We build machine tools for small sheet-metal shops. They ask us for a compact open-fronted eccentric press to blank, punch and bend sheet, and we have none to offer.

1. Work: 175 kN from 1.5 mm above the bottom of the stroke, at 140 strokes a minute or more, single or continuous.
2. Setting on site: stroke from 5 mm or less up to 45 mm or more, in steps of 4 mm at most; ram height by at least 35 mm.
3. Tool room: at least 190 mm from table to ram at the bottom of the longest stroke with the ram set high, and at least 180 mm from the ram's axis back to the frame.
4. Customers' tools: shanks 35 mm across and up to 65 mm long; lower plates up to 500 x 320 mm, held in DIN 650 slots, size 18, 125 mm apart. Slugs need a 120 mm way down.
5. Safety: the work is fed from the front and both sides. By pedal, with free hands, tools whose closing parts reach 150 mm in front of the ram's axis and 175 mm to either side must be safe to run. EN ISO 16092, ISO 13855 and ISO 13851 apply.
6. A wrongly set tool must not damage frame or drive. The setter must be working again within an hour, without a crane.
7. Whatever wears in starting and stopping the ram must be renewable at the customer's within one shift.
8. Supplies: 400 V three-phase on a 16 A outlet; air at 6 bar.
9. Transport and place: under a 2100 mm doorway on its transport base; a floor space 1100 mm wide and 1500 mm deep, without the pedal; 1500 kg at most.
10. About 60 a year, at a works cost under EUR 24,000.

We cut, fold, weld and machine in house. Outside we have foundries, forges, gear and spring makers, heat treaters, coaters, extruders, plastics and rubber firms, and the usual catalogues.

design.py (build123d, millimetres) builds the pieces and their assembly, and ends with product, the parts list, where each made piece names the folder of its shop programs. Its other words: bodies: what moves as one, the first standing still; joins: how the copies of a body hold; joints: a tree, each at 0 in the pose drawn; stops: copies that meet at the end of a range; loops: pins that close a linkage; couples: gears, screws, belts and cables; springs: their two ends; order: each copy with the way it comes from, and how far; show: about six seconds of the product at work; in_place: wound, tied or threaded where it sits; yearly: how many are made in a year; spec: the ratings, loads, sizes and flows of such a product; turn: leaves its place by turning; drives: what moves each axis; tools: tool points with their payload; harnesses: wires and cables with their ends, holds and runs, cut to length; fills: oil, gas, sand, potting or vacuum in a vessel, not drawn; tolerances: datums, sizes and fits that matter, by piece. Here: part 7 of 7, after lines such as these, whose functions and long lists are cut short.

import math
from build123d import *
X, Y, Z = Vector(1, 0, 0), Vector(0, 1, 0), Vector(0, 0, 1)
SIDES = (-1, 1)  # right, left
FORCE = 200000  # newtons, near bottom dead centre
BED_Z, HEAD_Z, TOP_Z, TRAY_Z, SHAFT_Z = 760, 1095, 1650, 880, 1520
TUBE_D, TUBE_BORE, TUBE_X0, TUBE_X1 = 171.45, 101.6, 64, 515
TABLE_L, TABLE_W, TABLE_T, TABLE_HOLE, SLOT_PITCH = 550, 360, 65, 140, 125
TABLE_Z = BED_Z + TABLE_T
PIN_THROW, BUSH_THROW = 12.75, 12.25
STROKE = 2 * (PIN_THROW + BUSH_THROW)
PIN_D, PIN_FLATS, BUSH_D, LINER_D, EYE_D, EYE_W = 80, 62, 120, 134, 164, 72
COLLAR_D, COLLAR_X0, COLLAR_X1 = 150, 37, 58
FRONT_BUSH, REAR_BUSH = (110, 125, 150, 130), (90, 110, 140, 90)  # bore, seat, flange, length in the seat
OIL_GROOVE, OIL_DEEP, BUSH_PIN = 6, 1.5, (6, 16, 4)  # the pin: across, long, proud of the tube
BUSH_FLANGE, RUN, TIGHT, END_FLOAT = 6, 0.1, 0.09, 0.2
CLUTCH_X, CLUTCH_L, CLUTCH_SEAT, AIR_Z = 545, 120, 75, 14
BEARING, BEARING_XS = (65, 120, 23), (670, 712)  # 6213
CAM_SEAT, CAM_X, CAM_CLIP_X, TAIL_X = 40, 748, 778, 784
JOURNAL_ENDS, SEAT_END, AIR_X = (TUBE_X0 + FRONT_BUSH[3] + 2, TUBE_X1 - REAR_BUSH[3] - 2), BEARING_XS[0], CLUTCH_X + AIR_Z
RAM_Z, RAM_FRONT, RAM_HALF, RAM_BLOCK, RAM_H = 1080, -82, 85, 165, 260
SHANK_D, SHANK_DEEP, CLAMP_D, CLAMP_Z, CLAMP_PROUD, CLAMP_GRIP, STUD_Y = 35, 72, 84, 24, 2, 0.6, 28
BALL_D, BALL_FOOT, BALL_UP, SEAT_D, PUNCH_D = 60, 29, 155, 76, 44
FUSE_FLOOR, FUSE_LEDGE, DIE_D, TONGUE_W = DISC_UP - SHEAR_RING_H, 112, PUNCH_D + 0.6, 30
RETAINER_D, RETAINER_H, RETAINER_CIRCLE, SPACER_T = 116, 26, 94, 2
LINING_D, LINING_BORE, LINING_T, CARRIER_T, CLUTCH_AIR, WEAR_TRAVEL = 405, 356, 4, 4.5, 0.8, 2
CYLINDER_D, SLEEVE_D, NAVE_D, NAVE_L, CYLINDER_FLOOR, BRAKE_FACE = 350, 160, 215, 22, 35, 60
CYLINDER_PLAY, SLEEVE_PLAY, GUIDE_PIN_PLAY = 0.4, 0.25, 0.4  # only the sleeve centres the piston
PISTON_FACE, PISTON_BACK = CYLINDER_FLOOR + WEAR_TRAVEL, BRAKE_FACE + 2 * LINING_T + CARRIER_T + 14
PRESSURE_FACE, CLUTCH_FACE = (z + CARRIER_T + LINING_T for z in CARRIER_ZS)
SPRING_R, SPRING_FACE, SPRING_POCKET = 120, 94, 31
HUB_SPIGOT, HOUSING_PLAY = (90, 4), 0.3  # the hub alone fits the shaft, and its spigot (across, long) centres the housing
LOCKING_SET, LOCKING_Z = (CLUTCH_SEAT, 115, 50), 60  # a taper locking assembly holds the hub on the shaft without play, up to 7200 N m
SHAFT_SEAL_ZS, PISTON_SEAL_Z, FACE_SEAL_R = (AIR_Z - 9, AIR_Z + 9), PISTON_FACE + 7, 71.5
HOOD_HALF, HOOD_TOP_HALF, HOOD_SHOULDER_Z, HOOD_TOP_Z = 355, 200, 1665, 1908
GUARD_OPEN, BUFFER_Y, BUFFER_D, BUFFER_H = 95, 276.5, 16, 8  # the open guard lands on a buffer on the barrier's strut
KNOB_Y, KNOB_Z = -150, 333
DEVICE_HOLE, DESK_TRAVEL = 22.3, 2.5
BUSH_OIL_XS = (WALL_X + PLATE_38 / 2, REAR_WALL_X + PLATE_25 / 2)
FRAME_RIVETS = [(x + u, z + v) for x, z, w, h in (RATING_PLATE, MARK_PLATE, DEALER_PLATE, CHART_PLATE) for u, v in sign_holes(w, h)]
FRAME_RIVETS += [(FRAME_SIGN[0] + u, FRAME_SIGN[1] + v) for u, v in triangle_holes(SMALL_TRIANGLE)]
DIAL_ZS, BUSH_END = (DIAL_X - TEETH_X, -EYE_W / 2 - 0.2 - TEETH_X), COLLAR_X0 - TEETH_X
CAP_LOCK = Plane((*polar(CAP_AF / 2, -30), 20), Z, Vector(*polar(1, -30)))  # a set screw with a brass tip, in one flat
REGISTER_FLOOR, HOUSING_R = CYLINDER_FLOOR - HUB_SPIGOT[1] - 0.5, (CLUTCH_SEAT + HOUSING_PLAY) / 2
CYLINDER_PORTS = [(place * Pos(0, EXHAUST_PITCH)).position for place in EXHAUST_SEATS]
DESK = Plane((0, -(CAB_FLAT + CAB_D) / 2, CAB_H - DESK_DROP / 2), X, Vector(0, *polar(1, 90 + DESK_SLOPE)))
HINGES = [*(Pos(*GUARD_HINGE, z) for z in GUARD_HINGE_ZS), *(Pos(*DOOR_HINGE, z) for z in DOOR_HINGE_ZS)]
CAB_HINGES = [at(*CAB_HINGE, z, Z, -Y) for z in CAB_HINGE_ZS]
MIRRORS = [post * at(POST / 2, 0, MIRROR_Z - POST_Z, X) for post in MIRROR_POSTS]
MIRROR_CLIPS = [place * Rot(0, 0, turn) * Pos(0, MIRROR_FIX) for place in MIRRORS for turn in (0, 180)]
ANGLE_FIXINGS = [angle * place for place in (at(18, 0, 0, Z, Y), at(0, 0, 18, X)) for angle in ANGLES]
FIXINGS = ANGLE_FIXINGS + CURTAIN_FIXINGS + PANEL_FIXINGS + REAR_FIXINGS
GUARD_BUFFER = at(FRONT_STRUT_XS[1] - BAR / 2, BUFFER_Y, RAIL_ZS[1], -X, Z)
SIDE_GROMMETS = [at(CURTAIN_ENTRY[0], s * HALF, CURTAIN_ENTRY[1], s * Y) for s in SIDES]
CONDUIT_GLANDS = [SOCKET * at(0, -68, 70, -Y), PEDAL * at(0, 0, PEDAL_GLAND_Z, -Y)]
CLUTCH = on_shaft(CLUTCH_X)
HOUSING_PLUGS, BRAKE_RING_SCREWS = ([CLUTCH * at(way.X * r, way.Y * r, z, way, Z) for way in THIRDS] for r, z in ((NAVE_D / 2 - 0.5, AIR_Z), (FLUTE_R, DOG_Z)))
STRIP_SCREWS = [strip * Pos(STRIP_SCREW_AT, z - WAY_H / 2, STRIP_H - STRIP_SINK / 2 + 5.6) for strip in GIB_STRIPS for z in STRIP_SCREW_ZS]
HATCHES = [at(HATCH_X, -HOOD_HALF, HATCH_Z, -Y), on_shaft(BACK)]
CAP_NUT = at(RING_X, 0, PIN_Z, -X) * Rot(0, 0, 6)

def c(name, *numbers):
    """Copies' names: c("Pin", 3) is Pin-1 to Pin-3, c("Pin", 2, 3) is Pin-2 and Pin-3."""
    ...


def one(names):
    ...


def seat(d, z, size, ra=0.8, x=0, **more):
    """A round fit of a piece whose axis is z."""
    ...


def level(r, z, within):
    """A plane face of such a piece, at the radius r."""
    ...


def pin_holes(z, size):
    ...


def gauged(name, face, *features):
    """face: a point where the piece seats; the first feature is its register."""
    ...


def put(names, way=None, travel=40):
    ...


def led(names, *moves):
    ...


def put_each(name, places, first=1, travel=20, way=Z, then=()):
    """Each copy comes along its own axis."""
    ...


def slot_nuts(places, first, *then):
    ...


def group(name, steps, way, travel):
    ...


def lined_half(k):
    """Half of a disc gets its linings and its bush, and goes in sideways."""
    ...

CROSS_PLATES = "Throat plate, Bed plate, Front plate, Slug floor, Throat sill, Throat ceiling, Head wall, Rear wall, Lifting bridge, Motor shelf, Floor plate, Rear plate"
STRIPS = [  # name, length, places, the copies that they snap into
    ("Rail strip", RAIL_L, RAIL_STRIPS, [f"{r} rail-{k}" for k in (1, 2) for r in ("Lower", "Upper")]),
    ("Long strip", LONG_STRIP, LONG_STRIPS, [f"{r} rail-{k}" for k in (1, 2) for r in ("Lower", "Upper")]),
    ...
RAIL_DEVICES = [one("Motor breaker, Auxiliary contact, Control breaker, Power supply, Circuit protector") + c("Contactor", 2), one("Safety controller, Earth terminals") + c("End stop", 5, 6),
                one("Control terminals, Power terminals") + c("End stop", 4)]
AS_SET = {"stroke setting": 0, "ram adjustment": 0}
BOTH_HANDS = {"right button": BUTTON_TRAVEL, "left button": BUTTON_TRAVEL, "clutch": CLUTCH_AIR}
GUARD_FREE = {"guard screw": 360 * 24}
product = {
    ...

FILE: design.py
    "tolerances": {
        **gauged("Bearing tube", (0, TUBE_D / 2 - 5, 0), seat(FRONT_BUSH[1], 70, "H7", 1.6), seat(REAR_BUSH[1], TUBE_X1 - TUBE_X0 - 50, "H7", 1.6, position=0.05)),
        **gauged("Eccentric shaft", (0, COLLAR_D / 2 - 10, COLLAR_X1), seat(FRONT_BUSH[0] - RUN, TUBE_X0 + 70, "h6", 0.4), seat(REAR_BUSH[0] - RUN, TUBE_X1 - 50, "h6", 0.4, position=0.02),
                 seat(CLUTCH_SEAT, AIR_X + 10, "js6", position=0.03), seat(BEARING[0], BEARING_XS[1], "js6", position=0.03), seat(PIN_D - RUN / 2, 0, "h6", 0.4, PIN_THROW, position=0.05)),
        **gauged("Eccentric bush", (0, PIN_D / 2 + 8, BUSH_END), seat(PIN_D, BUSH_END - 30, "H7"), seat(BUSH_D - RUN, BUSH_END - 30, "h6", 0.4, BUSH_THROW, position=0.05)),
        **gauged("Ram", (0, SHANK_D + 20, 0), seat(SHANK_D, SHANK_DEEP / 2, "H7", 1.6), seat(SEAT_D, BALL_UP - 20, "H8", 1.6, position=0.1),
                 level(DIE_D / 2 + 5, FUSE_FLOOR, 0.1), level(RETAINER_CIRCLE / 2, RAM_BLOCK, 0.1)),
        **gauged("Clutch housing", (0, NAVE_D / 2, CYLINDER_FLOOR), seat(HUB_SPIGOT[0], CYLINDER_FLOOR - 2, "H7", 1.6), seat(2 * HOUSING_R, REGISTER_FLOOR - 3, "H8", 1.6, position=0.05),
                 seat(CYLINDER_D, PISTON_SEAL_Z, "H8", position=0.05)),
        **gauged("Clutch hub", (0, FACE_SEAL_R, CYLINDER_FLOOR), seat(SLEEVE_D - SLEEVE_PLAY, PISTON_SEAL_Z, "h8"), seat(CLUTCH_SEAT, PISTON_SEAL_Z, "H7", 1.6, position=0.05),
                 seat(HUB_SPIGOT[0] - 0.02, CYLINDER_FLOOR - 2, "h7", 1.6, position=0.05), seat(LOCKING_SET[1], SPRING_FACE, "H8", 1.6, position=0.05), *pin_holes(SPRING_FACE + 10, "H7"),
                 level(LINING_BORE / 2 + 20, CLUTCH_FACE, 0.1)),
        **gauged("Clutch piston", (0, LINING_BORE / 2 + 20, PRESSURE_FACE), seat(SLEEVE_D, BRAKE_FACE, "H8", 1.6), seat(CYLINDER_D - CYLINDER_PLAY, BRAKE_FACE, "h8", 1.6, position=0.05),
                 *pin_holes(PISTON_BACK - 10, "H8"), level(LINING_BORE / 2 + 20, PISTON_BACK, 0.1)),
        "together": [["Table", "Bed plate"], ["Front bush", "Bearing tube"], ["Rear bush", "Bearing tube"]],
    },
    "order": [
        put("Front skid, Rear skid"),
        *group("frame", [
            put("Left side plate"), *(put(name, -Y) for name in CROSS_PLATES.split(", ")), put("Bearing tube", -X, 600), put("Way plate", -X), put("Left guide bar", -X), put("Right guide bar", -X),
            put(c("Bed rib", 2), -Y), put(c("Pivot lug", 2), Z), put("Cable rod", -Y), put(c("Cable rung", 2), -Y), put("Right side plate", -Y), put(c("Ear", 2), X), put(c("Front foot", 2) + c("Rear foot", 2), -Z),
            put(c("Front gusset", 4) + c("Rear gusset", 4), Z), put(c("Hinge pin half", 4), Y)], Z, 100),
        put(c("Skid washer", 4), Z), put(c("Skid screw", 4), Z, 70),
        put(c("Table dowel", 2), Z), put("Table", Z, 80), led(c("Table screw", 4), -Z * 300, -X * 300),
        put("Front bush", -X, 280), put("Rear bush", X, 110), put("Bush pin", -X), put(["Bush pin-2"], X),  # each pin's hole is drilled and reamed with its bush in place
        put("Eccentric shaft", -X, 900), put("Thrust collar", X, 280), put("Shaft nut", X, 280),
        *group("ram", [
            put("Ram"), put("Seat spring", Z, 200), put("Ball seat", Z, 200), put("Adjusting screw", Z, 200), put(c("Retainer spacer", 2), Z, 220), put("Ball retainer", Z, 220),
            put(c("Retainer screw", 4), Z), put(c("Jack screw", 4), Z), put("Screw lock nut", Z, 120), *group("fuse", [put("Shear ring"), put("Shear disc", Z), put("Shear punch", Z)], -X, 130),
            *group("rod", [put("Connecting rod"), put("Rod liner", -X, 90), put(["Oil elbow-5"], Z)], Z, 100),
            put("Fuse cover", -X), put(c("Fuse cover screw", 2), -X), put(c("Clamp stud", 2), -X, 120), put("Shank clamp", -X, 140), put(c("Clamp washer", 2), -X, 50), put(c("Clamp nut", 2), -X, 50)], -X, 260),
        put("Eccentric bush", -X, 160), put("Lock ring", -X, 70), *group("cap", [put("Cap nut"), put("Cap lock screw", Plane(CAP_NUT * CAP_LOCK.location).z_dir)], -X, 40),
        *group("right gib", [put("Right gib"), put(["Gib strip-1"], Y), *put_each("Strip screw", STRIP_SCREWS[:4]), put(["Oil elbow-1"], -X)], -X, 180),
        *group("left gib", [put("Left gib"), put(["Gib strip-2"], -Y), *put_each("Strip screw", STRIP_SCREWS[4:], 5), put(["Oil elbow-2"], -X)], -X, 180),
        put(c("Gib washer", 6), -X), put(c("Gib bolt", 6), -X, 90), put(c("Adjuster nut", 3), -Y), put(c("Gib adjuster", 3), -Y, 70),

        {"group": "receiver", "steps": [put("Air receiver"), put([*one("Pressure switch, Relief valve"), *c("Hose fitting", 2, 3)], Z), put("Drain elbow", -Z)]},
        led(["@receiver"], Z * 70, X * 300), led(c("Receiver screw", 4), Z * 370, X * 300), put("Hose grommet, Mains gland, Drain bulkhead", X), put("Drain cock", X), led(c("Throat grommet", 2), -X * 60, -Z * 200, -X * 400),
        *group("air service", [
            put([*one("Air service unit, Drip dome, Regulator knob, Air gauge"), *c("Air bowl", 2)]), put("Air cock, Air cock handle", -Y), put("Air plug", -Y), put("Hose fitting", Y)], X, 40),
        put(c("Service unit screw", 2), X, 14),
        {"group": "motor", "steps": [
            put("Motor rocker"), put(c("Rocker bar", 2), -Z), put("Motor case, Motor shaft", Z), put(c("Motor bolt", 4), -Z, 45), led(c("Motor nut", 2), Z * 15, -Y * 60), led(c("Motor nut", 3, 4), Z * 15, Y * 60),
            put("Pulley", X, 70), put("Pulley washer", X), put("Pulley bolt", X)]},
        led(["@motor"], Z * 85, X * 520),
        led("Pivot bolt", -X * 35, Z * 150, X * 500), put(["Pivot bolt-2"], X),
        put("Tension washer", X), put("Tension nut", X), put("Tension stud", Z, 90), put(["Pivot bolt-3"], X),
        *(led([copy], -Z * 100, X * 90, Y * 60, -Z * 200, X * 200) for copy in ("Tension washer-2", "Tension nut-2")),
        put("Tray", X, 330), put(c("Tray screw", 4), Z),
        *group("hood front", [put("Hood front"), put("Front rim", X)], X, 330), put(c("Ear screw", 8), X),
        put(c("Anchor pin", 2), X), put(c("Pin washer", 2), -X), put(c("Pin screw", 2), -X),
        *group("clutch", [
            put("Clutch housing"), *put_each("Housing plug", HOUSING_PLUGS), put(["Shaft seal-1"], -X), put(["Shaft seal-2"], X), put("Face seal", X),
            put("Brake ring", X), *put_each("Brake ring screw", BRAKE_RING_SCREWS),
            *group("piston", [put("Clutch piston"), put("Piston seal, Sleeve seal", -X)], X, 60), put(c("Clutch spring", 12), X, 60),
            *group("hub", [put("Clutch hub"), put(c("Guide pin", 4), -X)], X, 90),
            *lined_half(1), *lined_half(2), put(c("Disc strap", 2), -X), put(c("Strap bolt", 8), X, 17), put(c("Hub screw", 6), -X, 60),  # under a press, which holds the springs down
            put(c("Quick exhaust valve", 3), -X), put(c("Exhaust valve screw", 6), -X),
            *lined_half(3), *lined_half(4), put(c("Disc strap", 3, 4), X), put(c("Strap bolt", 9, 16), -X, 17)], X, 300),
        put("Locking assembly", X, 200),
        *group("flywheel", [
            put("Flywheel"), put(["Bearing inner ring-1", "Bearing outer ring-1"], -X, 70), put("Bearing spacer", X, 70), put(["Bearing inner ring-2", "Bearing outer ring-2"], X),
            put(c("Drive pin", 2), -X, 80), put(c("Drive pin screw", 2), X, 90)], X, 220),
        put("Flywheel nut", X, 100), put("Bearing cover", X, 100), put(c("Bearing cover screw", 6), X),
        *({"put": [belt], "in_place": "wound"} for belt in c("Belt", 3)),
        put("Cam key", Z, 20), put("Cam flange", X, 60), put(["Circlip-5"], X), put("Cam", X, 60), put(c("Cam washer", 2), X), put(c("Cam screw", 2), X, 50), put("Union rotor, Union body", X),
        *group("sensor post", [put("Post foot"), put("Sensor post", Z), put("Sensor shelf", Z), put(c("Cam sensor", 2), Z, 60), put(c("Sensor nut", 2), -Z, 50)], X, 120),
        put(c("Post screw", 2), Z), put(["Hose fitting-6"], -Z),
        *group("valve", [put("Press valve, Valve coils"), put(["Hose fitting-4"], -X), put(["Hose fitting-5"], Z)], X, 120), put(c("Valve screw", 2), Z, 22), put("Silencer", -Y, 20),
        *group("hood", [put("Hood"), put("Hood rim", X), put(c("Hatch nut", 4), Y), put(["Small warning sign-2"], -Y), put(c("Hood rivet", 3), -Y)], X, 330),
        *(led(c("Hood foot screw", 2 * k - 1, 2 * k), Z * 25, -s * Y * 40, X * 300) for k, s in enumerate(SIDES, 1)),

        led("Oil distributor", Y * 10, -X * 50, Z * 300), led(c("Distributor screw", 2), Y * 45, -X * 50, Z * 300),
        put(c("Oil elbow", 3, 4), Z), put(c("Wall grommet", 3), -X, 50), put("Pump grommet", -Y), *put_each("Side grommet", SIDE_GROMMETS, travel=30),
        *group("pump", [put("Pump lid, Pump gland, Pump tank, Pump handle, Pump cap"), put(c("Tank screw", 2), Z)], -Y, 40), put(c("Pump lock washer", 2), -Y, 13), put(c("Pump screw", 2), -Y, 13),
        put("Guard switch", Z), put(c("Switch screw", 2), Z),
        put("Top cover", Z), put([*c("Cover grommet", 2), "Conduit grommet-1"], Z), put(c("Top cover screw", 4), Z), put("Eye bolt", Z),
        put("Rating plate, Mark plate, Dealer plate, Chart plate, Small warning sign", -Y), put(c("Drive rivet", len(FRAME_RIVETS)), -Y),

        put("Window grommet", -Y), led("Earth screw", Y * 25, Z * 300, Y * 120, X * 300),
        *group("bracket", [put("Cabinet bracket"), put(c("Bracket nut", 6), Y)], -Y, 40), put(c("Bracket bolt", 5), -Y),
        *group("cabinet", [
            put("Cabinet shell"), put("Cabinet floor", -Z), put("Cabinet roof", Z, 90), put(c("Chassis boss", 4), -Y), put(c("Cabinet hinge pin", 2), X),
            put("Earth stud", X), *(led([copy], -X * 40, -Y * 200) for copy in ("Tie base-1", "Earth washer-1", "Earth nut-1", "Earth washer-2", "Earth nut-2")),
            put("Cabinet seal", -Y), put(["Gland-5"], -Z), led(["Gland nut-5"], Z * 60, -X * 40, -Y * 100), put("Pedal socket", -X), put(c("Socket screw", 4), -X, 14)], -Y, 100),
        put(c("Cabinet screw", 6), -Y), put("Entry plate", -Y),
        *group("chassis", [put("Chassis"), put(c("DIN rail", 3) + c("Wire duct", 2), -Y), put(c("Rail screw", 10), -Y), *(put([device], -Y) for devices in RAIL_DEVICES for device in devices)], -Y, 260),
        put(c("Chassis screw", 4), -Y), put(c("Duct cover", 2), -Y),
        *group("apron", [put("Apron"), put(c("Apron boss", 2), X), put(c("Gland", 3, 4), -X), put(c("Gland nut", 3, 4), X)], -X, 40), put(c("Apron screw", 2), -X),
        put(c("Arm pin", 2), -X), put(c("Station arm", 2), -X, 100),
        *(step for k, s in enumerate(SIDES, 1) for step in group(f"station {k}", [
            put([f"Station wrap-{k}"]), put([f"Station backing-{k}"], -X, 100), put(c("Station lug", 2 * k - 1, 2 * k), -X), put([f"Outer cheek-{k}"], s * Y), put([f"Inner cheek-{k}"], -s * Y),
            put([f"Gland-{k}"], X), put([f"Gland nut-{k}"], -X)], -X, 40)),
        put(c("Arm screw", 2), -X, 100),
        *group("right front", [put("Right station front"), put("Hand button bezel, Hand button", -X), put("Contact block", X)], -X, 80),
        *group("left front", [put("Left station front"), put(["Hand button bezel-2", "Hand button-2"], -X), put("Stop button bezel, Stop button", -X), put(c("Contact block", 2, 3), X)], -X, 80),
        put(c("Station screw", 8), -X, 12),

        *(step for k, s in enumerate(SIDES, 1) for step in (
            put(c("Strut rod", 4 * k - 3, 4 * k), s * Y), put(c("Strut", 4 * k - 3, 4 * k), s * Y, 200), put([f"Lower rail-{k}", f"Upper rail-{k}"], s * Y, 40), put(c("Strut nut", 4 * k - 3, 4 * k), s * Y))),
        put(c("Curtain post", 2), -X), put(c("Mirror post", 2), -X, 70), put(c("Mirror post screw", 2), -Z, 50), put(c("Mirror post screw", 3, 4), Z, 50),
        *slot_nuts(ANGLE_FIXINGS, 1, -X * 650), *slot_nuts(FIXINGS[8:], 9), *slot_nuts(MIRROR_CLIPS, len(FIXINGS) + 1, -X * 120),
        *slot_nuts([GUARD_BUFFER], len(FIXINGS + MIRROR_CLIPS) + 1), put("Guard buffer", -X),
        put(c("Corner angle", 4), -X),
        *(put([f"Curtain body-{k}", f"Curtain window-{k}", *c("Curtain cap", 2 * k - 1, 2 * k)], s * Y) for k, s in enumerate(SIDES, 1)),
        *(step for name, _, places, _ in STRIPS for step in put_each(name, places, travel=6, way=Y)),
        led("Right top panel", Z * 10, -Y * 200), led("Left top panel", Z * 10, Y * 200), put(c("Rear panel", 2), X), *put_each("Slot screw", ANGLE_FIXINGS, travel=30, then=[-X * 650]), *put_each("Slot screw", FIXINGS[8:], 9),
        *(step for name, places in (("Mirror", MIRRORS), ("Mirror clip", MIRROR_CLIPS), ("Clip screw", MIRROR_CLIPS)) for step in put_each(name, places, travel=50, then=[-X * 120])),
        put(c("Rail cap", 4), -X), put(c("Rail cap", 5, 8), X),

        *group("hood back", [put("Hood back"), put(c("Hatch nut", 5, 8), -X)], X, 40), put(c("Hood back screw", 8), X),
        *put_each("Hatch", HATCHES), put(c("Hatch screw", 4), -Y), put(c("Hatch screw", 5, 8), X), put("Service cover", X), put(c("Service cover screw", 4), X),
        {"group": "ram guard", "steps": [
            put("Ram guard"), put("Guard roof", Z), put(c("Hinge socket half", 2), Y), put("Guard latch", -Y), put(c("Latch screw", 2), -Y), put(c("Latch nut", 2), Y),
            put("Guard actuator", X), put(c("Actuator screw", 2), -X), put("Warning sign", -X), put(c("Sign rivet", 3), -X)]},
        {"put": ["@ram guard"], "path": [Z * 16, -X * 260]},
        put("Guard screw", -Y), put("Slug bin", -X, 360), put("Base door seal", -X),
        {"group": "base door", "steps": [
            put("Base door"), put(c("Hinge socket half", 3, 4), Y), put("Knob housing, Door knob", -X, 50), put("Lock nut", X, 50)]},
        {"put": ["@base door"], "turn": {"at": HINGES[2].position, "axis": -Z, "angle": 90}, "path": [Z * 16, Y * 40]},
        led("Knob tongue", X * 160, -Y * KNOB_Y, Z * 600, -Y * 500),  # through the table's hole
        {"group": "cabinet door", "steps": [
            put("Cabinet door"), put("Door frame", Y), put(c("Cabinet hinge socket", 2), X), put("Lock housing, Lock spindle", -Y), put(["Lock nut-2"], Y),
            put(["Earth stud-2"], -Y), *(put([copy], Y) for copy in ("Tie base-2", "Earth washer-3", "Earth nut-3", "Earth washer-4", "Earth nut-4")),
            put("Main switch plate, Main switch knob", -Y), put("Main switch body", Y), put(["Warning sign-2"], -Y), put(c("Sign rivet", 4, 6), -Y)]},
        {"put": ["@cabinet door"], "turn": {"at": CAB_HINGES[0].position, "axis": Z, "angle": 90}, "path": [Z * 16, X * 40]},
        led("Lock tongue", Y * 60, X * 60, Z * 450),  # through the desk's opening
        *group("desk", [
            put("Desk panel"), *(put([bezel_, lens], DESK.z_dir) for bezel_, lens in zip(c("Desk button bezel", 3) + c("Key switch bezel", 2), one("Motor start button, Motor stop button, Reset button, Control key, Key barrel"))),
            put("Mode switch plate, Mode key", DESK.z_dir), put("Counter", DESK.z_dir, 60), put(c("Contact block", 4, 9), -DESK.z_dir)], DESK.z_dir, 52),
        put(c("Desk screw", 8), DESK.z_dir, 15), put(c("Desk screw", 9, 11), Z, 15),
        put("Pedal base, Pedal hood, Treadle, Pedal post, Stop box, Stop box lid", -Y, 300), put(["Stop button bezel-2", "Stop button-2"], Z), *put_each("Conduit gland", CONDUIT_GLANDS[1:], 2),
        *group("plug", [put("Pedal plug"), put("Conduit gland", -Z)], -X, 20),
    ],
    "show": [
        {"move": {"main switch": 90, "control key": 90, "mode key": 45, "oil pump": 25, "reset": DESK_TRAVEL}, "seconds": 0.4},
        {"move": {"reset": 0, "motor start": DESK_TRAVEL}, "seconds": 0.2},
        {"move": {"flywheel": 180, "motor start": 0, "oil pump": 0, **BOTH_HANDS}, "seconds": 0.4, "steady": True},
        {"move": {"flywheel": 900, "crank": 720, **AS_SET}, "seconds": 1.6, "steady": True},
        {"move": {"right button": 0, "left button": 0, "clutch": 0, "mode key": 135, **GUARD_FREE}, "seconds": 0.3},
        {"move": {"ram guard": GUARD_OPEN, "reset": DESK_TRAVEL}, "seconds": 0.8},
        {"move": {"reset": 0, **BOTH_HANDS}, "seconds": 0.2},  # setting mode: two hands, with the guard open
        {"move": {"flywheel": 1620, "crank": 1440, **AS_SET}, "seconds": 2.6, "steady": True},
    ],
    "spec": {
        "size": [None, None, HOOD_TOP_Z],  # on its skids
        "grams": 1356000,
        "volts": 400,
        "watts": 2200,
        "mates": [["Table-1", "T-slot 18"]],
        "flows": [{"of": "air", "bar": 6, "in": [TAIL_X + 26, 0, SHAFT_Z - 38], "out": list((CLUTCH * Pos(CYLINDER_PORTS[0] + Z * (CYLINDER_FLOOR - 4))).position), "bore": 7},
                  *({"of": "mineral oil", "bar": 2, "in": [x, 0, TOP_Z - 12], "out": [x, (bush[0] + OIL_DEEP) / 2, SHAFT_Z], "bore": 1} for x, bush in zip(BUSH_OIL_XS, (FRONT_BUSH, REAR_BUSH)))],
        "work": [{"drive": "crank", "by": "motor", "out": "ram", "travel": STROKE}],
        "loads": [{"on": "Table-1", "newtons": FORCE, "way": -Z, "at": [0, TABLE_HOLE / 2 + 20, TABLE_Z]}, {"on": "Ram-1", "newtons": FORCE, "way": Z, "at": [SHANK_D, 0, RAM_Z]}],
    },
}
